Small machine builders need a compact servo motor with a holding brake for belt, screw and gearbox axes. Many are vertical, so the load must stay put when power fails. We sell single motors online. They travel by parcel and get lifted by their cables, and a loose lead or a leaking seal comes back as a return.

The motor must bolt to existing 80 mm frame machines and plug into our existing drive cables. It runs all day in workshops with dust and splashing coolant. We expect to sell 20,000 a year. Factory cost should stay under €95.

| Need | Target or limit |
|---|---|
| Output | 750 W; 2.39 N m continuous at 3,000 rpm; 8.37 N m peak; 6,000 rpm maximum |
| Cooling | 40 °C air, bolted to a black 250 × 250 × 6 mm aluminium plate |
| Drive | three-phase 220 V, 4.1 A continuous, 13.4 A peak |
| Holding at rest, power off | at least 3.5 N m; 24 V DC releases |
| Shaft load | 392 N across, 17.5 mm from mounting face; 147 N toward the motor |
| Position | absolute within a turn, at least 100,000 steps; 5 V serial link |
| Body | within 80 mm square; at most 160 mm behind mounting face |
| Cable outlets | at most 15 mm above the body, flexible leads excluded |
| Mass | at most 3.5 kg with leads and plugs |
| Protection | IP65, connectors excluded |
| Lead pull | 50 N each |
| Mounting | pilot 70 h7 × 3; four 6.5 mm holes on a 90 mm circle |
| Shaft end | 19 h6, 35 mm from mounting face; key 6 × 6 × 25; M5 × 15 thread |
| Connectors | power 20 mm, 4-way; brake 16 mm, 2-way; position 16 mm, 5-way |

**Design reasoning**

**What the brief fixes**

Power and speed agree: 2.39 N m × 314 rad/s = 750 W. The hard cases are rated torque in 40 °C air, peak torque with hot magnets, and a brake that must hold when worn yet open when hot. The 80 mm square fixes the diameter, so only length is free.

**1. Fill the square with stator, and use strong magnets**

The core is 75 mm in diameter, which leaves 2.5 mm of housing at each flat. It is 40.95 mm long: at 38.15 mm, hot magnets would give only 8.1 N m at 13.4 A, 3% short of the peak. Ferrite magnets would cost less but have about a third of the remanence. The core would need to be some 82 mm longer and the body about 230 mm, against a limit of 160. I choose NdFeB.

Ten poles face twelve teeth, one coil to a tooth, which keeps the end turns short. Each coil has 52 turns of 0.69 mm wire. At 4.1 A that is 4.1 / 0.374 = 11 A/mm², so the winding needs a good heat path. Heat-conducting epoxy pots it into the housing.

**2. Wind outside the core**

Winding through the narrow openings of a one-piece core wastes slot room on the needle. I split the core instead. Wound bobbins slide outward-in onto a toothed ring, then a yoke closes round them. Bridges 0.5 mm thick keep the teeth in one ring; they saturate and act magnetically as openings.

The stator flux alternates at up to 500 Hz, so it gets 0.35 mm electrical steel. The rotor flux is steady, so plain 0.76 mm DC01 serves there. That takes 54 sheets in place of about 117, which helps the cost target.

**3. Keep the magnets on and the torque smooth**

The magnets stand in two rows, 3° apart. Ten poles and twelve teeth cog 60 times a turn, every 6°, so half a period largely cancels it.

At 6,000 rpm a 6.0 g magnet pulls outward with 0.0060 × 628² × 0.0215 = 51 N. A 0.2 mm aramid band carries this at about 20 MPa. The banded rotor is 48.1 mm across in a 49 mm bore, leaving 0.45 mm of air a side.

**4. Two bearings, one of them fixed**

A 6204 in the front flange locates the shaft both ways, between shoulders and retaining rings. Its 20 mm bore passes over the 19 mm shaft end. A 6202 floats at the rear against a wave washer, so heat can lengthen the shaft freely.

The bearing centres are 112.1 mm apart and the side load acts 27.5 mm ahead of the front one. The front bearing carries 392 × 139.6 / 112.1 = 488 N and the rear 96 N. With the 147 N thrust, the front one's equivalent load is 567 N; its 12.7 kN rating gives (12,700 / 567)³ million turns, 62,000 h at 3,000 rpm. Nominal bending stress at the 19.4 mm grinding relief is about 14 MPa; a notch factor of 4 makes it 56, against some 250 for C45 in fatigue.

The bearing seals don't rub, which saves heat. A lip seal in the pilot keeps water out.

**5. A brake with two friction faces**

Six springs press an armature onto a lined disc, and the disc onto a fixed plate. New springs give 276 N. With a cautious friction of 0.3 and a mean radius of 25.25 mm:

- one face: 276 × 0.3 × 0.02525 = 2.1 N m, too little
- two faces: 4.2 N m

One face would need about 460 N of spring, while the hot magnet pulls an estimated 295 N across a worn gap. Two faces it is.

The gap is 0.2 mm new and may wear to 0.35. The spacers, armature and disc are finished to size on their faces, because those lengths set the gap. The disc slides on a square hub with 0.15 mm of play, giving 0.15 / 8.5 rad, about 1° at the shaft. Hub and spacers are sintered for cost and left dry, since oil from their pores would reach the lining.

**6. Read the angle at the shaft's tail**

A resolver doesn't suit a 5 V serial link, and a glass disc is a risk in dropped parcels. A 6 mm magnet turns 1 mm from an angle sensor, whose 21 bits give 2,097,152 steps. A steel screen stands between it and the brake's field.

**7. An extruded shell between cast ends**

A die-cast housing 105 mm long with 1° of draft would differ by 3.7 mm in bore from end to end, all to be turned away. An extrusion is straight and brings its eight screw ports with it. The flange, shield and cover have pockets and bosses, so they are die-cast.

Aluminium also meets the mass limit. These four pieces weigh an estimated 0.70 kg; in iron they would add about 1.17 kg and break 3.5 kg. The grooved corners leave room for 10 mm screw heads on the mounting circle.

**8. Three outlets that survive handling**

Each lead has its own cap, so it can be replaced alone. The power lead runs forward. The brake cap is turned 45°, because a straight lead would meet the power cap 7.8 mm ahead. The encoder lead rises from its short cover.

Inside each cap a crimped hexagonal ferrule takes pull, push and twist before the splices or the encoder's plug do. The earth core lies in a loop, so it comes taut last. Its plug contact is the longest and makes first.

Caps press 1.5 mm gaskets to 1.2 mm. The 1.5 mm O-rings at the three body joints sit in 1.2 mm of room. Both are squeezed by a fifth.

**Making, at 20,000 a year**

- Flange, shield, cover: A380 die castings, machined at seats and threads.
- Housing: 6063-T6 extrusion, bored, drilled and tapped.
- Laminations, armature, brake plate, disc core, balance rings, encoder screen: stamped. The lamination dies also bond the stacks.
- Shaft: C45, turned, hardened at the seal, ground.
- Brake body, hub, spacers: pressed and sintered.
- Lining: friction compound moulded round the disc core, then faced.
- Caps, bobbins, encoder carrier: injection moulded, with draft.
- Power and brake gaskets: moulded with an eye for the lead. Encoder gasket: die-cut.
- Magnet holder: turned brass.
- Brake springs: coiled. Connection and encoder boards: FR4, etched and assembled.
- Bought: bearings, seals, magnets, wire, electronic components, plugs, screws and the hot-surface sign.

**Assembly and service**

1. Slide the wound bobbins onto the teeth, push on the warmed yoke, and solder the connection board.
2. Shrink the housing on, draw the three tails out, and pot.
3. Build and balance the rotor, then press on the brake hub.
4. Slide the finished brake onto the hub. Press the rear bearing on by its inner ring, which traps the brake.
5. Fit the flange with its bearing. Lead the rotor in from the rear and press it home with the front inner ring backed, so no balls carry the force.
6. Fit the shield, turning it until its dowel enters the brake. Tighten the screws and fit the lip seal.
7. Fit the encoder, store its zero, close the cover, and stick the hot-surface sign on it.
8. Earth and splice the leads in the open, then lower the caps.

Leads and encoder are easy to replace. A new brake disc also takes a new rear bearing, and the potted stator is replaced with its housing.

**Check against the brief**

| Target | Verdict |
|---|---|
| 2.39 N m, 750 W, 4.1 A | to be tested; estimated 3.7 A warm |
| 40 °C air on the plate | to be tested; estimated frame 100 °C, winding 110 °C of 155 |
| 8.37 N m peak | to be tested on a hot motor: estimated 8.1 × 40.95 / 38.15 = 8.7 N m at 13.4 A with magnets at 100 °C, only 4% over the target; 9.4 cold |
| 6,000 rpm | to be tested; the drive must weaken the field near the top. The core gives 7% more voltage than one of 38.15 mm, so the drive is set to start this at a speed 7% lower |
| Hold 3.5 N m | not shown yet: 4.0 N m worn, at friction 0.3, but the springs' load tolerance and hot relaxation must be worked out and fit within the 13% to spare |
| Release on 24 V | to be tested; estimated 295 N against 265 N, hot, worn and on 22 V |
| Shaft loads | met by calculation; grease life to be tested |
| Position | steps met: 2,097,152 at the sensor, absolute in one turn. The RS-485 circuit for the 5 V link isn't in the model yet, and its protocol must match the drive's |
| Body | length met: 148 mm. The outline is 80 mm before paint and tolerance, so it must be drawn smaller by both |
| Outlets | met: 13 mm |
| Mass | met by calculation: about 3.12 kg with plugs, and the short leads add less than 0.1 kg |
| IP65 | to be tested |
| 50 N lead pull | to be tested; parcel drops too, once the packing is designed |
| Mounting, shaft end, connectors | sizes and ways met as drawn; the buyer has yet to confirm the existing cables' pin order, key and gender |
| €95 | not costed; plain rotor steel, extrusion, stamping and sintering serve it, but parts and labour are still to be priced |

The weakest points are thermal. At an estimated 100 °C the NBR O-rings, gaskets and grommet are at their limit, so they must change to FKM. The encoder socket is good to 105 °C; its temperature under a guard must be worked out. A frame at 100 °C also burns a hand at a touch, so the motor carries a hot-surface sign, and its manual must call for a ventilated guard on the machine wherever hands can reach it. The sign is on the cover's rear face, since on a side it would stand out of the 80 mm square. Any guard slows the cooling, so the heat test must be run with one fitted. Whether the buyer accepts a motor that needs one is still to be asked. The brake is for holding, not for repeated stops.

design.py (build123d, millimetres) builds the pieces and their assembly, and ends with product, the parts list, where each made piece names the folder of its shop programs. Its other words: bodies: what moves as one, the first standing still; joins: how the copies of a body hold; joints: a tree, each at 0 in the pose drawn; after: joints that move first; stops: copies that meet at the end of a range; springs: their two ends; cables: drawn only; order: each copy with the way it comes from, and how far; show: about six seconds of the product at work; stands: false if it is held, hung or bolted down; mounted: what a wall, door or bench holds; in_place: wound, tied or threaded where it sits; yearly: how many are made in a year; spec: the ratings, loads, sizes and flows of such a product; drives: what moves each axis; tools: tool points with their payload. Part 1 of 3:

FILE: design.py
"""AC servo motor, 80 mm frame, 750 W, with holding brake and magnetic encoder.

The motor's own axis is z, with z = 0 at the mounting face and y up; on_axis() lays it along the product's x.
"""
from collections import namedtuple
from math import asin, cos, degrees, radians, sin, sqrt, tan

from build123d import *


# Frame
FRAME = 80
AXIS_Z = FRAME / 2
LAND, COVER_LAND = 25.6, 26  # half the width of the flats between the corner grooves
GROOVE_R, EDGE_R = 7, 1.5
FLANGE_L, HOUSING_L, SHIELD_L, COVER_L = 13, 105, 8, 22
Z_HOUSING = -FLANGE_L
Z_SHIELD = Z_HOUSING - HOUSING_L
Z_COVER = Z_SHIELD - SHIELD_L
BOLT_R, BODY_BOLT_ANGLE, COVER_BOLT_ANGLE = 42, 31.5, -32.5  # two pinwheels of four, from each flat's middle
DRAFT, CORE_DRAFT, STOCK, CAST_R = 1, 2, 0.5, 0.6  # of the die castings
LEAD_IN, GLUE = 0.5, 0.05
CLEAR = {2: 2.3, 2.5: 2.9, 3: 3.4, 4: 4.5}
PITCH = {2: 0.4, 2.5: 0.45, 3: 0.5, 4: 0.7, 5: 0.8}
PRESS, SHRINK, SLIP = 0.03, 0.09, 0.03  # interferences and play on a diameter
KNURLS, KNURL_DEPTH = 30, 0.1  # on the heads of the body and cover screws

# Front flange; the mounting face is that of the 80 frame: pilot 70 h7 x 3, four holes of 6.5 on a circle of 90
EAR_T, EAR_R = 8.1, 8.2
MOUNT_PCD, MOUNT_D = 90, 6.5
PILOT_D, PILOT_H = 70, 3
PILOT_H7 = PILOT_D - 0.015  # the middle of its tolerance
FACE_POCKET_R, FACE_POCKET_ANGLE, FACE_POCKET_DEPTH = (22.5, 30), 70, 2
GUARD_HOLE_R, GUARD_HOLE_D, GUARD_HOLE_DEPTH = 21.2, 2.5, 2.5
FLANGE_POCKET_W, FLANGE_POCKET_DEPTH = 10.4, 6.3
FLANGE_WEB, FLANGE_RIB, FLANGE_ROOM_D = 3, 2.4, 69
FLANGE_BOSS_D, FLANGE_BOSS_L = 53.5, 20.5

# Spigots and their O-rings
SPIGOT_L, REGISTER_L, REAR_BORE = 4.8, 5, 74
COVER_SPIGOT_L, COVER_REGISTER_L = 4.2, 4.4  # end short of the encoder cap's threads
CORD, RING_GROOVE_DEPTH, RING_GROOVE_W, RING_GROOVE_AT = 1.5, 1.2, 2, 1

# Bearings (bore, outside, width, inner ring's shoulder), seal and retaining rings
Bearing = namedtuple("Bearing", "bore d w shoulder")
FRONT_BEARING, REAR_BEARING = Bearing(20, 47, 14, 28.6), Bearing(15, 35, 11, 21.4)  # 6204 and 6202
K5 = 0.005  # the fits take at most 0.02 of the front bearing's C3 clearance, 0.01 as a rule
FRONT_SEAT, REAR_SEAT = FRONT_BEARING.d - 0.01, REAR_BEARING.d + 0.01  # M6, with retaining compound; H6, sliding
Z_FRONT_BEARING = -FLANGE_WEB - FRONT_BEARING.w  # its rear face
FRONT_RELIEF_D, FRONT_RELIEF = 41, 0.8
SEAL_D, SEAL_W, SEAL_STOP_D = 30, 4, 28.8  # the opened shaft ring, 28.4 across, passes the stop
BORE_RING_T, BORE_GROOVE_D, BORE_GROOVE_W = 1.75, 49.5, 1.85  # DIN 472
SHAFT_RING_T, SHAFT_GROOVE_D, SHAFT_GROOVE_W = 1.2, 19, 1.3  # DIN 471
WAVE_H, WAVE_FREE, WAVE_T, WAVE_D = 1.5, 2.7, 0.5, (28, 34.4)

# Housing
EXTRUDED_BORE, BODY_THREAD = 73, 12
INNER_FLAT = 35  # thickens the top wall for the blind threads of the brake cap
BOARD_ROOM_D, BOARD_ROOM_L = 74, 68.3
TIP_RELIEF_D, TIP_RELIEF = 4.2, 1  # for the tips of the cover screws
STRETCH_BORE = 4  # ahead of the rear threads: the shield screws stretch over 7, and so keep their preload
POWER_SLOT_X, POWER_SLOT = -78.1, (12, 4.5)
EARTH_AT, EARTH_HOLE, EARTH_TURN = (-71.1, 3), 3.6, 235  # the lug points away from the lead, so that its core lies in a loop
Z_BRAKE_WIRES, BRAKE_WIRE_HOLE = -100.5, 5
SLEEVE_WALL, PHASE_SLEEVE_L, BRAKE_SLEEVE_L = 0.4, 3, 13

# Rear shield; z = 0 is its joint with the housing
SHIELD_POCKET, SHIELD_POCKET_R, POCKET_DEPTH = (31.6, 16.7), 5, 5
SHIELD_FACE, SHIELD_WEB = 2, 4  # the brake's seat stands 2 ahead of the joint
SHIELD_BOSS_D, SHIELD_BOSS_L, SHIELD_ROOM_D = 42, 13.5, 68.6
REAR_BEARING_AT = SHIELD_FACE - 0.6  # the brake's back caps the floating bearing with 0.6 of end float
ENCODER_PILOT_D, ENCODER_PILOT_L, TAIL_HOLE_D = 26, 3, 20

# Encoder cover; z = 0 is its joint with the shield
COVER_POCKET, COVER_POCKET_R = (31.3, 18.3), 4.3
COVER_DRAFT, COVER_WALL, COVER_EDGE_R = 0.7, 2.4, 0.6
ENCODER_SLOT = (9, 6.6)  # passes the board's plug, but not the lead's ferrule
COVER_PAD = 34.8  # from the axis: thickens the top wall for the cap's blind threads

# Cable caps. Origin: on the frame's top between the four screws; the lead leaves toward +x, or upward.
# base and hood: (rear, x where the cut corner ends, front, half width at the rear, half width); lean: of the hood's ends
Cap = namedtuple("Cap", "x turn screws recess base base_h hood lean top_half height edge_r lead window")
POWER_CAP = Cap(-67.3, 0, (9.4, 10.3), 4.8, (-15.6, -10.9, 12.8, 7.5, 13.7), 4.2, (-14.2, -10.4, 12, 6.6, 11.6), 7, 8.4, 12.5, 1.6, 7, (-12.9, 8.2, 6.2))
BRAKE_CAP = Cap(-100.5, 45, (7, 8.7), 4.3, (-10.8, -8.9, 9.8, 5.2, 11.4), 4.5, (-9.8, -8.4, 9, 3.4, 9.2), 4, 5.3, 13, 1.2, 6, (-5, 5.2, 4.5))
ENCODER_CAP = Cap(-137.2, 0, (5.3, 8.2), 4.4, (-8, -8, 8, 10.8, 10.8), 4.6, (-5.8, -5.8, 5.8, 8.3, 8.3), 6, 7.8, 8.8, 0.6, 6, (-3.3, 3.3, 4.5))
HOOD_R, CAP_BLEND = 1.8, 0.35  # of the hood's corners; of its foot and the base's top edge
CAP_SEAT, CAP_WALL, CAP_RIM, CAP_RIB = 3, 1.6, 0.8, 1.1
CAP_FOOT_R, LEAD_Z = 2, 6
CAP_THREAD, CAP_HOLE = 3.6, 4.2  # an M2 x 6 enters 3; blind, since the screws stand outside the gaskets
GASKET_T, GASKET_ROOM, GASKET_PLAY = 1.5, 1.2, 0.2  # free and squeezed
GASKET_LAND = 1.4  # the least width that a cap presses on
EYE_WALL, EYE_L, EYE_LEAN, EYE_SQUEEZE = 1.2, 2.5, 8, 0.25  # the gasket's eye round a lying lead
GROMMET_WALL, GROMMET_L, GROMMET_LIP, GROMMET_FLANGE = 0.7, 3, 0.6, 1  # round the upright lead
FERRULE_WALL, FERRULE_L, FERRULE_BITE, FERRULE_PLAY = 1.1, 2.5, 0.3, 0.3
PHASE_SPLICE, BRAKE_SPLICE, CORE_D_POWER, CORE_D_BRAKE = (3, 6), (2.8, 4.4), 1.6, 1.2  # across and long
PHASE_APART, BRAKE_APART = 3.7, 3
LUG_T, LUG_RISE, LOCK_WASHER_T = 0.6, 30, 0.4

# Warm, the motor gives 2.39 N m at its shaft from 3.7 A. At 13.4 A it gives 9.4 N m cold and 8.7 with magnets at 100 C; a cold phase has 1.12 ohms.
# At rated torque and speed, on a black 250 x 250 x 6 plate in air of 40 C, the frame reaches about 100 C and the class F winding 110 C.
# Stator
SHEET, SHEETS, TEETH = 0.35, 117, 12
STACK = SHEET * SHEETS
Z_STACK = -27.5  # its front face
Z_MIDDLE = Z_STACK - STACK / 2
STATOR_D, STATOR_BORE = 75, 49
TOOTH_W, SHOE, YOKE, TOOTH_TIP = 6.2, 25.6, 33.6, 34.4  # the last three from the axis
BRIDGE, SLOT_OPENING, NOTCH_PLAY = 0.5, 4.5, 0.1
BOBBIN_WALL, BOBBIN_PLAY, BOBBIN_END_PLAY, BOBBIN_END, BOBBIN_R = 0.85, 0.1, 0.4, 2.3, 0.8
BOBBIN_REACH = (STACK / 2 + 6, STACK / 2 + 8)  # of its inner and its outer cheeks, from the middle
RAIL_AT, TERMINAL_BLOCK, POST_W, TONGUE_LEAD_IN = 4.7, (9.2, 2.3), 2.4, 0.4
LINER_T, LINER_OVERHANG = 0.2, 1.5
Z_BOBBIN = Z_MIDDLE - BOBBIN_END_PLAY / 2 + GLUE  # seated on the front sheet
TURNS, WIRE_D = 52, 0.69
PIN_D, PIN_L, PIN_DEPTH, PIN_R, PIN_X = 0.8, 8, 3.5, 34.6, 3.2
BOARD_T, STAR_BOARD_D = 1.6, (51, 72.6)
Z_STAR_BOARD = Z_BOBBIN - BOBBIN_REACH[1] - BOARD_T  # its rear face
PHASE_ANGLES, PHASE_R, PHASE_HOLE_D, PIN_HOLE = (60, 90, 120), 32, 1.4, 1.1
Z_TAILS = Z_STAR_BOARD - CORE_D_POWER / 2  # the three tails lie on the board
POTTING_COVER = 1  # over coils and tails

# Rotor
POLES, SKEW = 10, 3
ROTOR_SHEET, ROW_SHEETS = 0.76, 27  # its flux is steady, so its sheets may be thicker than the stator's
ROW = ROTOR_SHEET * ROW_SHEETS
Z_ROTOR = Z_STACK - 2 * ROW  # its rear face
LIGHTENING_D, LIGHTENING_R = 4.8, 15.4
CORE_D, RIB_W, RIB_H = 39.6, 1, 0.8
MAGNET_T, MAGNET_EDGE, BAND_T = 4, 1.6, 0.2
CROWN_R = CORE_D / 2 + GLUE + MAGNET_T
BALANCE_D, BALANCE_T, BALANCE_HOLE_D, BALANCE_HOLE_R = 44, 2.66, 4, 16.5
BALANCE_BORE = 21.97  # the aluminium rings go on warmed, and stay tight on the hot rotor

# The springs press with 276 N and hold 5.6 N m at the lining's friction of 0.4, still 4.2 N m at 0.3; the braked shaft has 1 degree of play.
# Spacers, armature and the finished disc set the gap within 0.04. It may wear to 0.35: there the springs give 265 N, and the magnet, at 120 C on 22 V, 295 N.
# Brake
BRAKE_D, BRAKE_BORE, BRAKE_L = 68, 22, 18.5
COIL_POCKET_D, COIL_POCKET_DEPTH, POTTING_T, WIRE_NOTCH = (37, 53.6), 14, 1, 6
BRAKE_BOLT_R, SPACER_R = 30.25, 30.75
SPRING_ANGLE, SPACER_ANGLE, BRAKE_SCREW_ANGLE = 0, 30, 90  # the first of six, three and three
DOWEL_D, DOWEL_L, DOWEL_HOLE, DOWEL_ANGLE = 3, 8, 5, 270
SPRINGS, SPRING_D, SPRING_WIRE, SPRING_FREE, SPRING_POCKET_D, SPRING_POCKET_DEPTH = 6, 5, 0.9, 17.5, 5.3, 13.5
AIR_GAP, ARMATURE_T, DISC_T, LINED_T, PLATE_T = 0.2, 4.5, 1.52, 5, 2.8
ARMATURE_D, DISC_D, LINING_D, PLATE_D, PLATE_BORE, PLATE_LUG_R = 67.6, 51.4, (47, 54), 60, 40, 4.8
LINING_BORE, LINING_RELIEF, LINING_KEYS, LINING_KEY_D, LINING_KEY_R = 38, 0.5, 8, 3, 21.7
SPACER_D, SPACER_BORE = 6.3, 3.2
SPACER_L = AIR_GAP + ARMATURE_T + LINED_T
HUB_AF, HUB_R, HUB_L, HUB_BORE, HUB_PLAY = 25, 4, 10, 19, 0.15
DISC_WINDOW = HUB_AF + HUB_PLAY  # broached, so that the disc slides on every hub
BRAKE_THREAD, BRAKE_PLAY, GUIDE_PLAY = 7, 0.2, 0.15
Z_BRAKE = Z_SHIELD + SHIELD_FACE  # the body's rear face
Z_POLES = Z_BRAKE + BRAKE_L
Z_ARMATURE = Z_POLES + AIR_GAP
Z_DISC = Z_ARMATURE + ARMATURE_T + LINED_T / 2  # its middle
Z_PLATE = Z_POLES + SPACER_L
Z_HUB = Z_DISC - 1.9

# Shaft; its end is that of the 80 frame: 19 h6 x 35, key 6 x 6 x 25, M5 x 15
SHAFT_D, SHAFT_L, END_THREAD = 19, 35, 15
COLLAR_D, SEAT_D, NECK_D = 25, 22, (21.5, 18.5)
Key = namedtuple("Key", "w length depth")  # DIN 6885; depth of the shaft's keyway
OUTPUT_KEY, ROTOR_KEY, HUB_KEY = Key(6, 25, 3.5), Key(4, 36, 2.5), Key(4, 8, 2.5)
KEY_H9, KEYWAY_P9 = 0.015, 0.03  # key and shaft's keyway lie so far under their size, in the middle of their tolerances
KEYWAY_DEPTH, KEY_PLAY = 1.8, 0.1  # in laminations and hub
ROTOR_BORE = SEAT_D + PRESS + GLUE  # as punched: the stacks slide on and are bonded
Z_COLLAR = Z_STACK + BALANCE_T
Z_SEAT_END = Z_ROTOR - BALANCE_T - 1
Z_REAR_BEARING = Z_SHIELD + REAR_BEARING_AT - REAR_BEARING.w  # its rear face
Z_TAIL = Z_REAR_BEARING - 1.2
TAIL_THREAD, TAIL_PILOT_D, TAIL_PILOT_L = 10.5, 7, 2
RELIEF_W, RELIEF_DEPTH = 1.5, 0.3  # for the grinding wheel

# Encoder
HOLDER_AF, HOLDER_L, HOLDER_STUD = 11.112, 8, 9
SENSOR_MAGNET, SENSOR_GAP, SENSOR_H = (6, 2.5), 1, 1.1
ENCODER_D, ENCODER_BOLT_R, ENCODER_BOLT_ANGLE, ENCODER_THREAD = 50, 21.5, 30, 8.5
SCREEN_T, CARRIER_WALL, CARRIER_BOSS_D = 0.76, 1.6, 6
PEG_D, PEG_R, SOCKET_GAP = 2, 22.5, 14
SOCKET_Y, SOCKET, SOCKET_PLUG = 19, (9.5, 4.05, 4.25), (7.5, 5.7, 2.8)
Z_SCREEN = Z_SHIELD - SHIELD_BOSS_L - SCREEN_T
Z_SENSOR = Z_TAIL - HOLDER_L - SENSOR_GAP - SENSOR_H  # the board's front face
CARRIER_H = Z_SCREEN - Z_SENSOR

# Aviation plugs with an M20 and an M16 nose
Plug = namedtuple("Plug", "nose length contact_r pin_d")
POWER_PLUG, SMALL_PLUG = Plug(20, 42, 4.4, 2.5), Plug(16, 36, 3.2, 1.8)
PLUG_COLLAR, PLUG_MOUTH, CONTACT_L, EARTH_LEADS = 3, 9, 6.5, 2

# Hot-surface sign, on the cover's rear face: from its middle to a corner, and its thickness
SIGN_R, SIGN_T = 17.3, 0.2

UP, DOWN = (Align.CENTER, Align.CENTER, Align.MIN), (Align.CENTER, Align.CENTER, Align.MAX)


def slope(angle):
    return tan(radians(angle))


def polar(r, angle):
    return r * cos(radians(angle)), r * sin(radians(angle))


def circle_of(r, count, first):
    return [polar(r, first + k * 360 / count) for k in range(count)]


BODY_BOLTS, COVER_BOLTS = circle_of(BOLT_R, 4, BODY_BOLT_ANGLE), circle_of(BOLT_R, 4, COVER_BOLT_ANGLE)
MOUNT_HOLES, GUARD_HOLES = circle_of(MOUNT_PCD / 2, 4, 45), circle_of(GUARD_HOLE_R, 4, 45)
SPRING_SEATS = circle_of(BRAKE_BOLT_R, SPRINGS, SPRING_ANGLE)
SPACER_BOLTS, BRAKE_BOLTS = circle_of(SPACER_R, 3, SPACER_ANGLE), circle_of(BRAKE_BOLT_R, 3, BRAKE_SCREW_ANGLE)
DOWEL_AT = polar(BRAKE_BOLT_R, DOWEL_ANGLE)
ENCODER_BOLTS, PEGS = circle_of(ENCODER_BOLT_R, 3, ENCODER_BOLT_ANGLE), circle_of(PEG_R, 2, 0)
TOOTH_ANGLES = [(k + 0.5) * 360 / TEETH for k in range(TEETH)]


def turned(points):
    """Half section of a round body through (diameter, z) or (diameter, z, radius) points, ready to revolve about z."""
    with BuildSketch(Plane.XZ) as section:
        with BuildLine():
            Polyline(*[(d / 2, z) for d, z, *_ in points], close=True)
        make_face()
        for d, z, r in (point for point in points if len(point) == 3):
            fillet(section.vertices().sort_by_distance((d / 2, z))[0], r)
    return section.sketch


def tap_depth(size, thread):
    """Full depth of a blind tap hole: the thread, the tap's lead and room for chips."""
    return thread + 3 * PITCH[size]


def blind_hole(d, depth, size=None):
    """A drilled hole down from z = 0 with its point; with size, it is tapped to depth and drilled on."""
    core = size - PITCH[size] if size else d
    floor = -tap_depth(size, depth) if size else -depth
    mouth = [(0, 0), (d, 0), (d, -depth), (core, -depth)] if size else [(0, 0), (d, 0)]
    with BuildPart() as hole:
        revolve(turned([*mouth, (core, floor), (0, floor - 0.3 * core)]), Axis.Z)
    return hole.part


def frame_outline(land=LAND, z=0):
    """The square with its four corner grooves."""
    with BuildSketch(Plane.XY.offset(z)) as outline:
        Rectangle(FRAME, FRAME)
        with GridLocations(FRAME + 2 * land, FRAME + 2 * land, 2, 2):
            RectangleRounded(FRAME, FRAME, GROOVE_R, mode=Mode.SUBTRACT)
        fillet([v for v in outline.vertices() if max(abs(v.X), abs(v.Y)) > FRAME / 2 - 0.01], EDGE_R)
    return outline.sketch


def corner_pockets(corner, r, hand, z):
    """Four pockets for screw heads, each open to a flat and to its groove; hand is 1 or -1."""
    size = 20
    with BuildSketch(Plane.XY.offset(z)) as pockets:
        with PolarLocations(0, 4), Locations((corner[0] + size / 2, hand * (corner[1] + size / 2))):
            RectangleRounded(size, size, r)
    return pockets.sketch


def spigot_cut(d, z, way, length=SPIGOT_L):
    """What the lathe takes off a joint face at z and its spigot, which points along way: face, pilot, O-ring groove, lead-in."""
    pilot, root, far = d - SLIP, d - 2 * RING_GROOVE_DEPTH, 1.5 * FRAME
    steps = [(far, 0), (pilot, 0), (pilot, RING_GROOVE_AT), (root, RING_GROOVE_AT), (root, RING_GROOVE_AT + RING_GROOVE_W),
             (pilot, RING_GROOVE_AT + RING_GROOVE_W), (pilot, length - 0.8), (pilot - 1, length), (far, length)]
    return turned([(dia, z + way * along) for dia, along in steps])


def flange_casting():
    """The front flange as it leaves the die; the die parts at the back of the ears."""
    seat, rim = FRONT_BEARING.d - 2 * STOCK, Z_HOUSING - SPIGOT_L
    cone = lambda length: 2 * length * slope(CORE_DRAFT)
    with BuildPart() as part:
        with BuildSketch(Plane.XY.offset(-EAR_T)):
            RectangleRounded(FRAME, FRAME, EAR_R)
        extrude(amount=EAR_T + STOCK, taper=DRAFT)
        chamfer(part.edges().group_by(Axis.Z)[-1], LEAD_IN + STOCK)
        extrude(frame_outline(z=-EAR_T), amount=FLANGE_L + STOCK - EAR_T, dir=(0, 0, -1), taper=DRAFT)
        with BuildSketch(Plane.XY.offset(-FLANGE_POCKET_DEPTH)):
            with PolarLocations(0, 4), Locations((BODY_BOLTS[0][0] + FLANGE_POCKET_W / 2, BODY_BOLTS[0][1])):
                SlotCenterToCenter(FLANGE_POCKET_W, FLANGE_POCKET_W - 0.4)
        extrude(amount=FLANGE_POCKET_DEPTH + 1, taper=-CORE_DRAFT, mode=Mode.SUBTRACT)
        pilot, spigot = PILOT_D + 2 * STOCK, STATOR_D + 2 * STOCK
        revolve(turned([(0, PILOT_H), (pilot - cone(PILOT_H), PILOT_H), (pilot, STOCK, CAST_R), (pilot + 2, STOCK), (pilot + 2, -EAR_T), (spigot + 1.5, -EAR_T),
                        (spigot + 1.5, Z_HOUSING - STOCK), (spigot, Z_HOUSING - STOCK, CAST_R), (spigot - cone(SPIGOT_L), rim), (0, rim)]), Axis.Z)
        # Room round the bearing boss, with four ribs
        boss = FLANGE_BOSS_D + cone(FLANGE_BOSS_L - FLANGE_WEB)
        revolve(turned([(0, -FLANGE_WEB), (boss, -FLANGE_WEB), (FLANGE_BOSS_D, -FLANGE_BOSS_L), (0, -FLANGE_BOSS_L)]), Axis.Z)
        with BuildPart(mode=Mode.SUBTRACT) as room:
            revolve(turned([(boss, -FLANGE_WEB), (FLANGE_ROOM_D - cone(FLANGE_BOSS_L - FLANGE_WEB), -FLANGE_WEB), (FLANGE_ROOM_D, -FLANGE_BOSS_L), (FLANGE_BOSS_D, -FLANGE_BOSS_L)]), Axis.Z)
            with BuildSketch(Plane.XY.offset(-FLANGE_WEB)):
                with PolarLocations((FLANGE_BOSS_D + FLANGE_ROOM_D) / 4, 4, 45):
                    Rectangle(11, FLANGE_RIB + 0.6)
            extrude(amount=-(FLANGE_L - FLANGE_WEB), taper=CORE_DRAFT, mode=Mode.SUBTRACT)
            fillet([edge for edge in room.edges() if (edge @ 0).Z > -FLANGE_L - 0.01 and (edge @ 1).Z > -FLANGE_L - 0.01], 1)
        # Cored bore for bearing and seal
        floor, relief, stop = -FLANGE_WEB - STOCK, FRONT_RELIEF - FLANGE_WEB - STOCK, PILOT_H - SEAL_W + STOCK
        revolve(turned([(0, PILOT_H), (SEAL_D - 2 * STOCK, PILOT_H), (SEAL_D - 2 * STOCK - 0.3, stop), (SEAL_STOP_D - 2 * STOCK - 0.2, stop), (SEAL_STOP_D - 2 * STOCK, relief),
                        (FRONT_RELIEF_D - 2, relief), (FRONT_RELIEF_D - 1, floor, CAST_R), (seat - 0.6, floor, CAST_R), (seat + 0.2, -FLANGE_BOSS_L), (0, -FLANGE_BOSS_L)]), Axis.Z, mode=Mode.SUBTRACT)
        # Four curved pockets in the pilot's face
        with BuildPart(mode=Mode.SUBTRACT) as pockets:
            with BuildSketch(Plane.XY.offset(PILOT_H)) as plan:
                Circle(FACE_POCKET_R[1])
                Circle(FACE_POCKET_R[0], mode=Mode.SUBTRACT)
                with PolarLocations(0, 4, 45):
                    Polygon((0, 0), polar(FRAME, FACE_POCKET_ANGLE / 2 - 45), polar(FRAME, 45 - FACE_POCKET_ANGLE / 2), align=None, mode=Mode.SUBTRACT)
                fillet(plan.vertices(), 1.2)
            extrude(amount=-FACE_POCKET_DEPTH, taper=8)
            fillet(pockets.edges().group_by(Axis.Z)[0], CAST_R)
        # The lobes without a screw are cored out from behind
        with Locations(*[(x, y, Z_HOUSING - STOCK) for x, y in COVER_BOLTS]):
            Cone(2.2, 1.7, FLANGE_L - FLANGE_WEB, align=UP, mode=Mode.SUBTRACT)
        with Locations(*[(x, y, -EAR_T) for x, y in MOUNT_HOLES]):
            Cone(MOUNT_D / 2 - 0.7, MOUNT_D / 2 - 0.3, EAR_T + STOCK, align=UP, mode=Mode.SUBTRACT)
    return part.part


def make_front_flange():
    seat, groove, end, stop = FRONT_SEAT, Z_FRONT_BEARING - BORE_GROOVE_W, -FLANGE_BOSS_L, PILOT_H - SEAL_W
    with BuildPart() as part:
        add(flange_casting())
        revolve(turned([(1.5 * FRAME, 0), (PILOT_H7, 0), (PILOT_H7, PILOT_H - LEAD_IN), (PILOT_D - 2 * LEAD_IN, PILOT_H), (1.5 * FRAME, PILOT_H)]), Axis.Z, mode=Mode.SUBTRACT)
        revolve(spigot_cut(STATOR_D, Z_HOUSING, -1), Axis.Z, mode=Mode.SUBTRACT)
        revolve(turned([(0, PILOT_H), (SEAL_D + 2 * LEAD_IN, PILOT_H), (SEAL_D, PILOT_H - LEAD_IN), (SEAL_D, stop), (SEAL_STOP_D, stop),
                        (SEAL_STOP_D, FRONT_RELIEF - FLANGE_WEB), (FRONT_RELIEF_D, FRONT_RELIEF - FLANGE_WEB), (FRONT_RELIEF_D, -FLANGE_WEB), (seat, -FLANGE_WEB),
                        (seat, Z_FRONT_BEARING), (BORE_GROOVE_D, Z_FRONT_BEARING), (BORE_GROOVE_D, groove), (seat, groove),
                        (seat, end + LEAD_IN), (seat + 2 * LEAD_IN, end), (0, end)]), Axis.Z, mode=Mode.SUBTRACT)
        with Locations(*MOUNT_HOLES):
            Cylinder(MOUNT_D / 2, 2 * FLANGE_L, mode=Mode.SUBTRACT)
        with Locations(*BODY_BOLTS):
            Cylinder(CLEAR[4] / 2, 2 * FLANGE_L, mode=Mode.SUBTRACT)
        with Locations(*[(x, y, PILOT_H) for x, y in GUARD_HOLES]):
            add(blind_hole(GUARD_HOLE_D, GUARD_HOLE_DEPTH), mode=Mode.SUBTRACT)
    return part.part


def cap_screws(cap):
    """Where a cap's four screws stand on the frame's top, as the product's (x, y)."""
    c, s = polar(1, cap.turn)
    return [(cap.x + c * u - s * v, s * u + c * v) for u in (cap.screws[0], -cap.screws[0]) for v in (cap.screws[1], -cap.screws[1])]


def top_plane(z):
    """The top flat of a piece whose origin lies at z on the axis; x and y run as the product's do."""
    return Plane((0, FRAME / 2, -z), x_dir=(0, 0, 1), z_dir=(0, 1, 0))


def top_at(x):
    """Height of the top flat, which falls along the cover by its draft."""
    return FRAME - max(Z_COVER - LEAD_IN - x, 0) * slope(COVER_DRAFT)


def cap_mouths(z, *caps):
    """The mouths of the caps' threads, in a piece whose origin lies at z on the axis."""
    return [(y, top_at(x) - AXIS_Z, x - z) for cap in caps for x, y in cap_screws(cap)]


def cap_thread():
    """A blind M2 hole with a flat floor, down from y = 0."""
    core = 2 - PITCH[2]
    with BuildPart() as hole:
        revolve(turned([(0, LEAD_IN), (2, LEAD_IN), (2, -CAP_THREAD), (core, -CAP_THREAD), (core, -CAP_HOLE), (0, -CAP_HOLE)]), Axis.Z)
    return hole.part.rotate(Axis.X, -90)


def housing_section():
    """The extrusion: a screw port in each of its eight lobes, at the tap's core size."""
    with BuildSketch() as section:
        add(frame_outline())
        with BuildSketch(mode=Mode.SUBTRACT):
            Circle(EXTRUDED_BORE / 2)
            split(bisect_by=Plane.ZX.offset(INNER_FLAT), keep=Keep.BOTTOM)
        with Locations(*BODY_BOLTS, *COVER_BOLTS):
            Circle((4 - PITCH[4]) / 2, mode=Mode.SUBTRACT)
    return section.sketch


STATOR_STOP = Z_STACK - STACK - Z_HOUSING  # the housing's shoulder behind the stator


def make_housing():
    end = -HOUSING_L
    with BuildPart() as part:
        extrude(housing_section(), amount=end)
        revolve(turned([(0, 0), (STATOR_D + 0.8, 0), (STATOR_D, -0.8), (STATOR_D, STATOR_STOP), (BOARD_ROOM_D, STATOR_STOP), (BOARD_ROOM_D, -BOARD_ROOM_L), (0, -BOARD_ROOM_L)]), Axis.Z, mode=Mode.SUBTRACT)
        revolve(turned([(0, end), (REAR_BORE + 0.8, end), (REAR_BORE, end + 0.8), (REAR_BORE, end + REGISTER_L), (0, end + REGISTER_L)]), Axis.Z, mode=Mode.SUBTRACT)
        with Locations(*BODY_BOLTS):
            Cylinder(2, BODY_THREAD, align=DOWN, mode=Mode.SUBTRACT)
        with Locations(*[(x, y, end) for x, y in BODY_BOLTS]):
            Cylinder(CLEAR[4] / 2, STRETCH_BORE, align=UP, mode=Mode.SUBTRACT)
            Cylinder(2, STRETCH_BORE + BODY_THREAD, align=UP, mode=Mode.SUBTRACT)
        with Locations(*[(x, y, end) for x, y in COVER_BOLTS]):
            Cylinder(TIP_RELIEF_D / 2, 2 * TIP_RELIEF, mode=Mode.SUBTRACT)
        with Locations(*cap_mouths(Z_HOUSING, BRAKE_CAP)):
            add(cap_thread(), mode=Mode.SUBTRACT)
        with BuildSketch(top_plane(Z_HOUSING)):
            # The power cap's threads go through the wall, and the potted stator closes them from within
            with Locations(*cap_screws(POWER_CAP)):
                Circle(1)
            with Locations(EARTH_AT):
                Circle(1.5)
            with Locations((POWER_SLOT_X, 0)):
                SlotOverall(*POWER_SLOT, rotation=90)
            with Locations((Z_BRAKE_WIRES, 0)):
                Circle(BRAKE_WIRE_HOLE / 2)
        extrude(amount=-10, mode=Mode.SUBTRACT)
    return part.part


def shield_casting():
    """The rear shield as it leaves the die; the die parts at the pockets' floor."""
    cone = lambda length: 2 * length * slope(CORE_DRAFT)
    parting, rim, web, end = POCKET_DEPTH - SHIELD_L, -SHIELD_L - COVER_SPIGOT_L, SHIELD_FACE - SHIELD_WEB, -SHIELD_BOSS_L - STOCK
    spigot, floor, tip = REAR_BORE + 2 * STOCK, REAR_BEARING_AT - REAR_BEARING.w - WAVE_H + STOCK, -SHIELD_BOSS_L - ENCODER_PILOT_L
    with BuildPart() as part:
        extrude(frame_outline(z=parting), amount=STOCK - parting, taper=DRAFT)
        extrude(frame_outline(z=parting), amount=POCKET_DEPTH + STOCK, dir=(0, 0, -1), taper=DRAFT)
        revolve(turned([(0, SPIGOT_L), (spigot - cone(SPIGOT_L), SPIGOT_L), (spigot, STOCK, CAST_R), (spigot + 2, STOCK), (spigot + 2, parting), (spigot - 0.3, parting), (spigot - 0.6, rim), (0, rim)]), Axis.Z)
        extrude(corner_pockets(SHIELD_POCKET, SHIELD_POCKET_R, 1, parting), amount=POCKET_DEPTH + 1, dir=(0, 0, -1), taper=-DRAFT, mode=Mode.SUBTRACT)
        with BuildPart(mode=Mode.SUBTRACT) as room:
            revolve(turned([(0, web), (SHIELD_ROOM_D, web), (SHIELD_ROOM_D + cone(web - rim), rim), (0, rim)]), Axis.Z)
            fillet(room.edges().group_by(Axis.Z)[-1], 1)
        # Bearing boss with the encoder's pilot and three lugs
        boss = SHIELD_BOSS_D + cone(web - end - 1)
        revolve(turned([(0, web), (boss + 2, web), (boss, web - 1), (SHIELD_BOSS_D, end), (ENCODER_PILOT_D + 2 * STOCK + 0.3, end), (ENCODER_PILOT_D + 2 * STOCK, tip), (0, tip)]), Axis.Z)
        with Locations(*[(x, y, end) for x, y in ENCODER_BOLTS]):
            Cone(CARRIER_BOSS_D / 2, (CARRIER_BOSS_D + cone(web - end)) / 2, web - end, align=UP)
        # Cored recess for the brake and bore for the bearing
        recess, seat = BRAKE_D - 2 * STOCK, REAR_BEARING.d - 2 * STOCK
        revolve(turned([(0, SPIGOT_L), (recess, SPIGOT_L), (recess - 0.4, SHIELD_FACE + STOCK, CAST_R), (seat + 0.2, SHIELD_FACE + STOCK), (seat - 0.6, floor, CAST_R),
                        (TAIL_HOLE_D + 0.6, floor), (TAIL_HOLE_D, tip), (0, tip)]), Axis.Z, mode=Mode.SUBTRACT)
    return part.part


def make_rear_shield():
    seat, floor, end = REAR_SEAT, REAR_BEARING_AT - REAR_BEARING.w - WAVE_H, -SHIELD_BOSS_L
    pilot, tip = ENCODER_PILOT_D - SLIP, end - ENCODER_PILOT_L
    with BuildPart() as part:
        add(shield_casting())
        revolve(spigot_cut(REAR_BORE, 0, 1), Axis.Z, mode=Mode.SUBTRACT)
        revolve(spigot_cut(REAR_BORE, -SHIELD_L, -1, COVER_SPIGOT_L), Axis.Z, mode=Mode.SUBTRACT)
        revolve(turned([(0, SPIGOT_L), (BRAKE_D + 2 * LEAD_IN, SPIGOT_L), (BRAKE_D, SPIGOT_L - LEAD_IN), (BRAKE_D, SHIELD_FACE), (seat + 2 * LEAD_IN, SHIELD_FACE),
                        (seat, SHIELD_FACE - LEAD_IN), (seat, floor), (0, floor)]), Axis.Z, mode=Mode.SUBTRACT)
        revolve(turned([(pilot, end), (ENCODER_D + 4, end), (ENCODER_D + 4, tip), (pilot - 2 * LEAD_IN, tip), (pilot, tip + LEAD_IN)]), Axis.Z, mode=Mode.SUBTRACT)
        with Locations(*BODY_BOLTS):
            Cylinder(CLEAR[4] / 2, 2 * SHIELD_L, mode=Mode.SUBTRACT)
        with Locations(*COVER_BOLTS):
            Cylinder(2, 2 * SHIELD_L, mode=Mode.SUBTRACT)
        with Locations(*BRAKE_BOLTS):
            Cylinder(CLEAR[3] / 2, 2 * SHIELD_L, mode=Mode.SUBTRACT)
        with Locations(DOWEL_AT):
            Cylinder((DOWEL_D - PRESS) / 2, 2 * SHIELD_L, mode=Mode.SUBTRACT)
        with Locations(*[Location((x, y, end), (180, 0, 0)) for x, y in ENCODER_BOLTS]):
            add(blind_hole(2.5, ENCODER_THREAD, 2.5), mode=Mode.SUBTRACT)
    return part.part


def cover_casting():
    """The encoder cover as it leaves the die; the die parts just behind the joint face."""
    floor, room = COVER_WALL - COVER_L, REAR_BORE - 2 * STOCK
    with BuildPart() as part:
        extrude(frame_outline(COVER_LAND, -LEAD_IN), amount=COVER_L - LEAD_IN, dir=(0, 0, -1), taper=COVER_DRAFT)
        fillet(part.edges().group_by(Axis.Z)[0], COVER_EDGE_R)
        extrude(frame_outline(COVER_LAND, -LEAD_IN), amount=LEAD_IN, taper=45)
        extrude(corner_pockets(COVER_POCKET, COVER_POCKET_R, -1, POCKET_DEPTH - COVER_L), amount=POCKET_DEPTH + 1, dir=(0, 0, -1), taper=-DRAFT, mode=Mode.SUBTRACT)
        with BuildPart(mode=Mode.SUBTRACT) as inside:
            revolve(turned([(0, 0), (room, 0), (room + 2 * floor * slope(CORE_DRAFT), floor), (0, floor)]), Axis.Z)
            fillet(inside.edges().group_by(Axis.Z)[0], 2)
            with BuildSketch(Plane.XY.offset(-COVER_REGISTER_L)):
                with Locations((0, COVER_PAD)):
                    Rectangle(FRAME / 2, FRAME / 8, align=(Align.CENTER, Align.MIN))
            extrude(amount=floor, taper=-CORE_DRAFT, mode=Mode.SUBTRACT)
        # The lobes over the body screws are cored out
        with Locations(*BODY_BOLTS):
            Cone(1.5, 2.2, 15, align=DOWN, mode=Mode.SUBTRACT)
    return part.part


def make_encoder_cover():
    with BuildPart() as part:
        add(cover_casting())
        revolve(turned([(0, 0), (REAR_BORE + 0.8, 0), (REAR_BORE, -0.8), (REAR_BORE, -COVER_REGISTER_L), (0, -COVER_REGISTER_L)]), Axis.Z, mode=Mode.SUBTRACT)
        with Locations(*COVER_BOLTS):
            Cylinder(CLEAR[4] / 2, 2 * COVER_L, mode=Mode.SUBTRACT)
        with Locations(*cap_mouths(Z_COVER, ENCODER_CAP)):
            add(cap_thread(), mode=Mode.SUBTRACT)
        with BuildSketch(top_plane(Z_COVER)):
            with Locations((ENCODER_CAP.x, 0)):
                SlotOverall(*ENCODER_SLOT, rotation=90)
        extrude(amount=-10, mode=Mode.SUBTRACT)
    return part.part


def cap_plan(sizes, r, inset=0, z=0):
    """Plan of a cap's base or hood: a rectangle, with cut rear corners where the sizes have them."""
    rear, cut, front, rear_half, half = sizes
    side = [(front, half), (cut, half), (rear, rear_half)] if cut > rear else [(front, half), (rear, half)]
    with BuildSketch(Plane.XY.offset(z)) as plan:
        Polygon(*side, *[(x, -y) for x, y in reversed(side)], align=None)
        if inset:
            offset(amount=-inset, kind=Kind.INTERSECTION)
        if r:
            fillet(plan.vertices(), r)
    return plan.sketch


def cap_gable(cap, inset=0):
    """The hood seen from its end: two leaning sides and a flat top."""
    lean = (cap.hood[4] - cap.top_half) / (cap.height - cap.base_h)
    half = lambda z: cap.hood[4] - lean * (z - cap.base_h) - inset * sqrt(1 + lean ** 2)
    top = cap.height - inset
    with BuildSketch(Plane.YZ) as gable:
        Polygon((half(0), 0), (half(top), top), (-half(top), top), (-half(0), 0), align=None)
    return gable.sketch


def cap_corners(cap, r):
    """The four corners of a cap's plan that lie within r of its screws, or beyond them."""
    size = 20
    with BuildSketch() as corners:
        with GridLocations(2 * (cap.screws[0] - r) + size, 2 * (cap.screws[1] - r) + size, 2, 2):
            RectangleRounded(size, size, r)
    return corners.sketch


def gasket_plan(cap, gap=0):
    """The recess under a cap: inside its rim and clear of its four feet; gap leaves the gasket room to bulge."""
    with BuildSketch() as plan:
        add(cap_plan(cap.base, 0.6, CAP_RIM + gap))
        add(cap_corners(cap, CAP_FOOT_R + gap), mode=Mode.SUBTRACT)
    return plan.sketch


def ferrule_af(cap):
    return cap.lead + 2 * FERRULE_WALL


def anchorage(cap):
    """Along a lying lead, from the front: the back of the gasket's eye, the middle of the ferrule, the back of the rear rib."""
    eye = cap.base[2] - CAP_RIM - GASKET_PLAY - EYE_L
    half = CAP_RIB + (FERRULE_L + FERRULE_PLAY) / 2
    return eye, eye - half, eye - 2 * half


def arch(r, lean, x):
    """Across a lying lead at x: a half round over the lead, on two legs that lean."""
    y, z = polar(r, lean)
    foot = y + (LEAD_Z + z) * slope(lean)
    with BuildSketch(Plane.YZ.offset(x)) as section:
        with BuildLine():
            ThreePointArc((y, LEAD_Z + z), (0, LEAD_Z + r), (-y, LEAD_Z + z))
            Polyline((-y, LEAD_Z + z), (-foot, 0), (foot, 0), (y, LEAD_Z + z))
        make_face()
    return section.sketch


def cap_room(cap):
    """The hollow of a cap. Its corners are filled, so that it presses a land of gasket all round."""
    upright = cap is ENCODER_CAP
    spread, roof = cap.base_h * slope(cap.lean), GROMMET_L + GROMMET_LIP if upright else CAP_WALL
    with BuildPart() as room:
        if upright:
            # Two walls hold the ferrule by its flats
            with BuildSketch():
                RectangleRounded(ferrule_af(cap) + FERRULE_PLAY, 2 * (cap.hood[4] - CAP_WALL), 1)
            extrude(amount=cap.height - roof, taper=DRAFT / 2)
        else:
            extrude(cap_plan(cap.hood, HOOD_R, CAP_WALL - spread), amount=cap.height - roof, taper=cap.lean)
            extrude(cap_gable(cap, CAP_WALL), amount=FRAME, both=True, mode=Mode.INTERSECT)
            _, middle, rear = anchorage(cap)
            split(bisect_by=Plane((middle + 0.5, 0, 0), z_dir=(1, 0, slope(DRAFT / 2))), keep=Keep.BOTTOM)
            fillet(room.edges().group_by(Axis.Z)[-1], 0.5)
            # The walls round the ferrule's pocket
            with BuildSketch():
                with Locations((rear, 0)):
                    RectangleRounded(FRAME, ferrule_af(cap) + FERRULE_PLAY + 2 * CAP_RIB, 1, align=(Align.MIN, Align.CENTER))
            extrude(amount=cap.height, taper=-DRAFT / 2, mode=Mode.SUBTRACT)
        extrude(cap_corners(cap, CAP_FOOT_R + GASKET_PLAY + GASKET_LAND), amount=cap.height, taper=-DRAFT / 2, mode=Mode.SUBTRACT)
    return room.part


def lead_way(cap):
    """For the upright lead, the grommet's seat in the roof. Over a lying one the cap comes straight down:
    an arch wedges the gasket's eye, and a pocket between two notched ribs holds the ferrule against pull, push and twist."""
    with BuildPart() as way:
        if cap is ENCODER_CAP:
            d, lip = cap.lead + 2 * GROMMET_WALL, cap.height - GROMMET_LIP
            revolve(turned([(0, CAP_SEAT), (d, CAP_SEAT), (d, lip), (cap.lead + 0.5, lip), (cap.lead + 0.5, cap.height), (0, cap.height)]), Axis.Z)
        else:
            eye, middle, rear = anchorage(cap)
            across = ferrule_af(cap) + FERRULE_PLAY
            with BuildSketch():
                with Locations((middle, 0)):
                    Rectangle(FERRULE_L + FERRULE_PLAY, across)
            extrude(amount=cap.height, taper=DRAFT / 2)
            with BuildSketch(Plane.YZ):
                with Locations((0, LEAD_Z - across / 4)):
                    RegularPolygon(across * 0.7, 6, major_radius=False, rotation=30)
            extrude(amount=cap.base[2], mode=Mode.INTERSECT)
            extrude(arch(cap.lead / 2 + 0.1, DRAFT, rear - 1), amount=eye - rear + 2)
            with BuildPart() as mouth:
                extrude(arch(cap.lead / 2 + EYE_WALL - EYE_SQUEEZE, EYE_LEAN, eye - 1), amount=2 * EYE_L + 1)
                split(bisect_by=Plane((eye - 0.1, 0, 0), z_dir=(1, 0, -slope(DRAFT / 2))))
    return way.part


def cap_body(cap):
    with BuildPart() as hood:
        extrude(cap_plan(cap.hood, 0, z=cap.base_h), amount=cap.height - cap.base_h, taper=cap.lean)
        if cap is not ENCODER_CAP:
            extrude(cap_gable(cap), amount=FRAME, both=True, mode=Mode.INTERSECT)
        fillet(hood.edges().filter_by(Plane.XY, reverse=True), HOOD_R)
        fillet(hood.edges().group_by(Axis.Z)[-1], cap.edge_r)
    with BuildPart() as part:
        extrude(cap_plan(cap.base, 1.5), amount=cap.base_h, taper=DRAFT / 2)
        add(hood.part)
        fillet(part.edges().filter_by(Plane.XY).filter_by_position(Axis.Z, cap.base_h - 0.01, cap.base_h + 0.01), CAP_BLEND)
        with Locations((0, 0, CAP_SEAT)), GridLocations(2 * cap.screws[0], 2 * cap.screws[1], 2, 2):
            Cone(cap.recess / 2, cap.recess / 2 + cap.height * slope(DRAFT), cap.height, align=UP, mode=Mode.SUBTRACT)
            Cylinder(CLEAR[2] / 2, CAP_SEAT, align=DOWN, mode=Mode.SUBTRACT)
        extrude(gasket_plan(cap), amount=GASKET_ROOM, mode=Mode.SUBTRACT)
        add(cap_room(cap), mode=Mode.SUBTRACT)
        add(lead_way(cap), mode=Mode.SUBTRACT)
    return part.part


def make_power_cap():
    return cap_body(POWER_CAP)


def make_brake_cap():
    return cap_body(BRAKE_CAP)


def make_encoder_cap():
    return cap_body(ENCODER_CAP)


def socket_screw(d, length, knurled=False):
    """ISO 4762."""
    head, key = {2.5: (4.5, 2), 3: (5.5, 2.5), 4: (7, 3)}[d]
    with BuildPart() as part:
        revolve(turned([(0, d), (head, d, 0.12 * d), (head, 0), (d, 0), (d, 0.12 * d - length), (0.76 * d, -length), (0, -length)]), Axis.Z)
        if knurled:
            with BuildSketch(Plane.XY.offset(0.15 * d)):
                with PolarLocations(head / 2 + KNURL_DEPTH, KNURLS):
                    RegularPolygon(2 * KNURL_DEPTH, 4)
            extrude(amount=d, mode=Mode.SUBTRACT)
        with BuildSketch(Plane.XY.offset(d)):
            RegularPolygon(key / 2, 6, major_radius=False)
        extrude(amount=-0.55 * d, mode=Mode.SUBTRACT)
    return part.part


def pan_screw(d, length):
    """ISO 7045, cross recess."""
    head, high = {2: (4, 1.6), 2.5: (5, 2.1), 3: (5.6, 2.4)}[d]
    with BuildPart() as part:
        Cylinder(head / 2, high, align=UP)
        fillet(part.edges().group_by(Axis.Z)[-1], 0.55 * high)
        Cylinder(d / 2, length, align=DOWN)
        chamfer(part.edges().group_by(Axis.Z)[0], 0.12 * d)
        with BuildSketch(Plane.XY.offset(high)):
            Rectangle(d, d / 4)
            Rectangle(d / 4, d)
        extrude(amount=-0.6 * high, mode=Mode.SUBTRACT)
    return part.part


def ring(bore, d, length, edge=0):
    """A plain ring standing on z = 0, with its edges broken."""
    with BuildPart() as part:
        with BuildSketch():
            Circle(d / 2)
            Circle(bore / 2, mode=Mode.SUBTRACT)
        extrude(amount=length)
        if edge:
            chamfer(part.edges().filter_by(GeomType.CIRCLE), edge)
    return part.part


def gasket_outline(cap):
    rear, front, half = cap.window
    with BuildSketch() as outline:
        add(gasket_plan(cap, GASKET_PLAY))
        with Locations(((rear + front) / 2, 0)):
            RectangleRounded(front - rear, 2 * half, 3 if cap is ENCODER_CAP else 2, mode=Mode.SUBTRACT)
    return outline.sketch


def cap_gasket(cap):
    """Flat; for a lying lead it is moulded with an eye, which is threaded on the lead and squeezed round it by the cap."""
    with BuildPart() as part:
        if cap is not ENCODER_CAP:
            eye = anchorage(cap)[0]
            extrude(arch(cap.lead / 2 + EYE_WALL, EYE_LEAN, eye), amount=EYE_L)
            split(bisect_by=Plane.XY.offset(GASKET_ROOM))
            with BuildSketch(Plane.YZ.offset(eye)):
                with Locations((0, LEAD_Z)):
                    Circle(cap.lead / 2)
            extrude(amount=EYE_L, mode=Mode.SUBTRACT)
        extrude(gasket_outline(cap), amount=GASKET_T)
    return part.part


def make_power_gasket():
    return cap_gasket(POWER_CAP)


def make_brake_gasket():
    return cap_gasket(BRAKE_CAP)


def make_encoder_gasket():
    return cap_gasket(ENCODER_CAP)

def grommet(lead):
    """A sleeve on z = 0 that is drawn 0.4 over its hole, with a flange below it."""
    sleeve = lead + 2 * GROMMET_WALL + 0.4
    with BuildPart() as part:
        revolve(turned([(lead, -GROMMET_FLANGE), (sleeve + 0.4, -GROMMET_FLANGE), (sleeve + 0.4, 0), (sleeve, 0), (sleeve, GROMMET_L - 0.3), (sleeve - 0.8, GROMMET_L), (lead, GROMMET_L)]), Axis.Z)
    return part.part


def ferrule(cap):
    """A brass ring as crimped: a hexagon, flats toward x, that bites into the jacket."""
    with BuildPart() as part:
        with BuildSketch() as section:
            RegularPolygon(ferrule_af(cap) / 2, 6, major_radius=False, rotation=30)
            fillet(section.vertices(), 1.2)
            Circle(cap.lead / 2 - FERRULE_BITE, mode=Mode.SUBTRACT)
        extrude(amount=FERRULE_L / 2, both=True)
    return part.part


def make_phase_splice():
    """A crimp barrel in shrink sleeving; a core enters each end."""
    return ring(CORE_D_POWER, *PHASE_SPLICE, 0.2)


def make_brake_splice():
    """An insulated crimp cap; both cores enter at z = 0."""
    d, length = BRAKE_SPLICE
    with BuildPart() as part:
        Cylinder(d / 2, length, align=UP)
        fillet(part.edges().group_by(Axis.Z)[-1], 1)
        with BuildSketch():
            SlotOverall(2 * CORE_D_BRAKE, CORE_D_BRAKE + 0.1)
        extrude(amount=length - 1, mode=Mode.SUBTRACT)
    return part.part


def make_phase_sleeve():
    """Round sleeving, flattened to line the slot."""
    with BuildPart() as part:
        with BuildSketch():
            SlotOverall(*[size - GLUE for size in POWER_SLOT], rotation=90)
            SlotOverall(*[size - 2 * SLEEVE_WALL for size in POWER_SLOT], rotation=90, mode=Mode.SUBTRACT)
        extrude(amount=-PHASE_SLEEVE_L)
    return part.part


def make_brake_sleeve():
    return ring(BRAKE_WIRE_HOLE - 2 * SLEEVE_WALL, BRAKE_WIRE_HOLE - GLUE, BRAKE_SLEEVE_L)


def make_earth_lug():
    """Ring terminal for M3; its barrel is bent up."""
    with BuildPart() as part:
        with BuildSketch():
            Circle(2.8)
            Rectangle(4.4, 2.2, align=(Align.MIN, Align.CENTER))
            Circle(1.6, mode=Mode.SUBTRACT)
        extrude(amount=LUG_T)
        with BuildSketch(Plane((3.4, 0, 1.4), z_dir=(1, 0, slope(LUG_RISE)))):
            Circle(1.3)
            Circle(0.85, mode=Mode.SUBTRACT)
        extrude(amount=3)
    return part.part


def make_lock_washer():
    """DIN 6798 A for M3."""
    with BuildPart() as part:
        with BuildSketch():
            Circle(3)
            Circle(1.6, mode=Mode.SUBTRACT)
            with PolarLocations(3, 9):
                Rectangle(1.4, 0.4, mode=Mode.SUBTRACT)
        extrude(amount=LOCK_WASHER_T)
    return part.part


def make_hot_surface_sign():
    """ISO 7010 W017, lying on z = 0. Its black print, three waves over a bar, is drawn as openings."""
    wave = [(0.6 * sin(radians(45 * k)), k / 2 - 3) for k in range(17)]
    with BuildPart() as part:
        with BuildSketch() as sign:
            Polygon(*circle_of(SIGN_R, 3, 90), align=None)
            fillet(sign.vertices(), 2)
            with Locations((0, -5)):
                Rectangle(13, 1.4, mode=Mode.SUBTRACT)
            with Locations((-3.5, 0), (0, 0), (3.5, 0)):
                Polygon(*[(x + 0.6, y) for x, y in wave], *[(x - 0.6, y) for x, y in reversed(wave)], align=None, mode=Mode.SUBTRACT)
        extrude(amount=SIGN_T)
    return part.part


def aviation_plug(plug, pins, lead, earthed=False):
    """In-line plug with shrouded pins, so that the drive's live side has the sockets: cable clamp, shell, knurled collar, threaded nose, key rib.
    The earth pin is the longest, and so makes first and breaks last."""
    nose, end, collar = plug.nose, plug.length, plug.nose + PLUG_COLLAR
    floor, bore = end - PLUG_MOUTH, nose - 3.4
    grip = floor - 5
    contacts = circle_of(plug.contact_r, pins, 90 + 180 / pins)
    with BuildPart() as part:
        revolve(turned([(0, 4), (lead, 4), (lead, 0), (nose - 5, 0), (nose - 5, 7), (nose - 0.5, 11), (nose - 0.5, grip), (collar - 1, grip), (collar, grip + 0.5), (collar, floor - 0.5),
                        (collar - 1, floor), (nose, floor), (nose, end - LEAD_IN), (nose - 1, end), (bore, end), (bore, floor), (0, floor)]), Axis.Z)
        with Locations((0, 0, 1)):
            Box(nose + 1, 5, 5, align=UP)
            Cylinder(lead / 2, 3, align=UP, mode=Mode.SUBTRACT)
        with BuildSketch(Plane.XY.offset(floor)):
            with Locations(*contacts):
                Circle(plug.pin_d / 2)
            with Locations((0, bore / 2 - 0.1)):
                Circle(0.9)
        extrude(amount=CONTACT_L)
        if earthed:
            with Locations((*contacts[0], floor)):
                Cylinder(plug.pin_d / 2, CONTACT_L + EARTH_LEADS, align=UP)
        with BuildSketch(Plane.XY.offset(grip)):
            with PolarLocations(collar / 2 + 0.3, 18):
                Circle(0.7)
        extrude(amount=floor - grip, mode=Mode.SUBTRACT)
    return part.part


def tooth_outline():
    """Twelve teeth on a ring whose thin bridges saturate and so act as open slots."""
    with BuildSketch() as outline:
        RegularPolygon(SHOE, TEETH, major_radius=False)
        with PolarLocations(TOOTH_TIP - 5, TEETH, TOOTH_ANGLES[0]):
            RectangleRounded(10, TOOTH_W, 0.3)
        with PolarLocations(STATOR_BORE / 2 + BRIDGE + 2, TEETH):
            RectangleRounded(4, SLOT_OPENING, 0.3, mode=Mode.SUBTRACT)
        Circle(STATOR_BORE / 2, mode=Mode.SUBTRACT)
    return outline.sketch


def make_tooth_lamination():
    with BuildPart() as part:
        extrude(tooth_outline(), amount=SHEET)
    return part.part


def yoke_outline():
    with BuildSketch() as outline:
        Circle((STATOR_D + SHRINK) / 2)
        RegularPolygon(YOKE, TEETH, major_radius=False, mode=Mode.SUBTRACT)
        with PolarLocations(TOOTH_TIP - 5, TEETH, TOOTH_ANGLES[0]):
            RectangleRounded(10 + NOTCH_PLAY, TOOTH_W + NOTCH_PLAY, 0.3, mode=Mode.SUBTRACT)
    return outline.sketch


def make_yoke_lamination():
    with BuildPart() as part:
        extrude(yoke_outline(), amount=SHEET)
    return part.part


# A bobbin's z runs outward along its tooth from the shoe, its y along the motor's axis.
BOBBIN_AT, BOBBIN_H = SHOE + BOBBIN_PLAY / 2, YOKE - SHOE - 1.5 * BOBBIN_PLAY
BOBBIN_W, BOBBIN_WINDOW = TOOTH_W + BOBBIN_PLAY, STACK + BOBBIN_END_PLAY
BOBBIN_L = BOBBIN_WINDOW + 2 * BOBBIN_END
PIN_Z, PIN_FOOT = PIN_R - BOBBIN_AT, PIN_DEPTH - BOBBIN_REACH[0]
# Cheeks as (width, from y, to y, from z, to z). The tongue leads the yoke's notch on; the terminal block stops the yoke; the post carries the board.
TONGUE = (TOOTH_W - 0.2, BOBBIN_WINDOW / 2, BOBBIN_REACH[1], BOBBIN_H, BOBBIN_H + BOBBIN_WALL)
BLOCK = (TERMINAL_BLOCK[0], -BOBBIN_REACH[0], -BOBBIN_WINDOW / 2, BOBBIN_H, BOBBIN_H + TERMINAL_BLOCK[1])
POST = (POST_W, -BOBBIN_REACH[1], *BLOCK[2:])


def half_slot(z):
    """Half the width that a tooth's bobbin and lined coil may fill, z above the bobbin's foot."""
    return (BOBBIN_AT + z) * slope(180 / TEETH) - 0.1


INNER_CHEEK = (2 * half_slot(-BOBBIN_WALL), -BOBBIN_REACH[0], BOBBIN_REACH[0], -BOBBIN_WALL, 0)


def cheek_section(y0, y1, z0, z1):
    with BuildSketch(Plane.YZ) as section:
        with Locations((y0, z0)):
            Rectangle(y1 - y0, z1 - z0, align=Align.MIN)
    return section.sketch


def make_bobbin():
    """An open frame that leaves the slots to the copper: two end blocks, joined by rails that lie in the slot openings."""
    with BuildPart() as part:
        with BuildSketch(Plane.XY.offset(-BOBBIN_WALL / 2)):
            RectangleRounded(BOBBIN_W, BOBBIN_L, BOBBIN_R)
        extrude(amount=BOBBIN_H + BOBBIN_WALL * 0.6)
        for width, *section in (INNER_CHEEK, TONGUE, BLOCK, POST):
            extrude(cheek_section(*section), amount=width / 2, both=True, taper=DRAFT / 2 if width > BOBBIN_W else 0)
        chamfer(part.faces().sort_by(Axis.Y)[-1].edges().filter_by(Axis.Z), 1)
        with BuildSketch(Plane.YZ):
            with Locations((TONGUE[2], TONGUE[4])):
                RegularPolygon(TONGUE_LEAD_IN, 4)
        extrude(amount=TOOTH_W, both=True, mode=Mode.SUBTRACT)
        Box(2 * RAIL_AT, BOBBIN_WINDOW, FRAME, mode=Mode.SUBTRACT)
        with BuildSketch(Plane.XZ.offset(-PIN_FOOT)):
            with Locations((-PIN_X, PIN_Z), (PIN_X, PIN_Z)):
                Circle(PIN_D / 2)
        extrude(amount=PIN_DEPTH, mode=Mode.SUBTRACT)
    return part.part


def make_terminal_pin():
    with BuildPart() as part:
        Cylinder(PIN_D / 2, PIN_L, align=UP)
        chamfer(part.edges().filter_by(GeomType.CIRCLE), 0.2)
    return part.part


def coil_flank(z):
    """The liner's two flaps lap over the coil's flank."""
    return half_slot(z) - 2 * LINER_T


def make_slot_liner():
    """Paper folded right round one side of a coil: it parts the wire from tooth, shoe and yoke, and from the next phase."""
    wall, low, high = BOBBIN_W / 2, LINER_T, BOBBIN_H - LINER_T
    with BuildPart() as part:
        with BuildSketch(Plane.XZ):
            Polygon((wall, 0), (half_slot(0), 0), (half_slot(BOBBIN_H), BOBBIN_H), (wall, BOBBIN_H), align=None)
            Polygon((wall + LINER_T, low), (coil_flank(low), low), (coil_flank(high), high), (wall + LINER_T, high), align=None, mode=Mode.SUBTRACT)
        extrude(amount=STACK / 2 + LINER_OVERHANG, both=True)
    return part.part


def coil_plan(z):
    build = coil_flank(z) - BOBBIN_W / 2 - LINER_T
    with BuildSketch(Plane.XY.offset(z)) as plan:
        RectangleRounded(2 * coil_flank(z), BOBBIN_L + 2 * build, build + BOBBIN_R)
    return plan.sketch


def make_coil():
    """Wound in layers; start and finish are wrapped round the terminal pins and soldered."""
    wrap = Plane.XZ.offset(BOBBIN_REACH[0] + WIRE_D)
    with BuildPart() as part:
        loft([coil_plan(LINER_T), coil_plan(BOBBIN_H - LINER_T)])
        with BuildSketch():
            RectangleRounded(BOBBIN_W + 2 * LINER_T, BOBBIN_L, BOBBIN_R)
        extrude(amount=BOBBIN_H, mode=Mode.SUBTRACT)
        with BuildSketch(Plane.XY.offset(PIN_Z)):
            with Locations((0, wrap.origin.Y)), GridLocations(2 * PIN_X, 0, 2, 1):
                Circle(WIRE_D / 2)
        extrude(amount=-2)
        with BuildSketch(wrap):
            with Locations((-PIN_X, PIN_Z), (PIN_X, PIN_Z)):
                Circle(PIN_D / 2 + WIRE_D)
        extrude(amount=WIRE_D, both=True)
        with BuildSketch(wrap):
            with Locations((-PIN_X, PIN_Z), (PIN_X, PIN_Z)):
                Circle(PIN_D / 2)
        extrude(amount=WIRE_D, both=True, mode=Mode.SUBTRACT)
    return part.part


def coil_ends(angle):
    """Where the pins of a tooth's start and finish pass through the connection board."""
    c, s = polar(1, angle)
    return [(PIN_R * c - side * s, PIN_R * s + side * c) for side in (-PIN_X, PIN_X)]


def make_connection_board():
    with BuildPart() as part:
        with BuildSketch():
            Circle(STAR_BOARD_D[1] / 2)
            Circle(STAR_BOARD_D[0] / 2, mode=Mode.SUBTRACT)
            with Locations(*[end for angle in TOOTH_ANGLES for end in coil_ends(angle)]):
                Circle(PIN_HOLE / 2, mode=Mode.SUBTRACT)
            with Locations(*[polar(PHASE_R, angle) for angle in PHASE_ANGLES]):
                Circle(PHASE_HOLE_D / 2, mode=Mode.SUBTRACT)
        extrude(amount=BOARD_T)
    return part.part


def tail_way(side):
    """A phase's tail on the board's back, from its hole up to the slot, as places and headings; side is 1, 0 or -1."""
    x, y = polar(PHASE_R, PHASE_ANGLES[1 - side])
    bend = 3 * CORE_D_POWER
    start = [((x, y), (-side, 0.45)), ((side * (PHASE_APART + bend), 30.2), (-side, 0.1)), ((side * PHASE_APART, 35.2), (0, 1))] if side else [((0, y), (0, 1))]
    return [*start, ((side * PHASE_APART, FRAME / 2 + 2.9), (0, 1))]
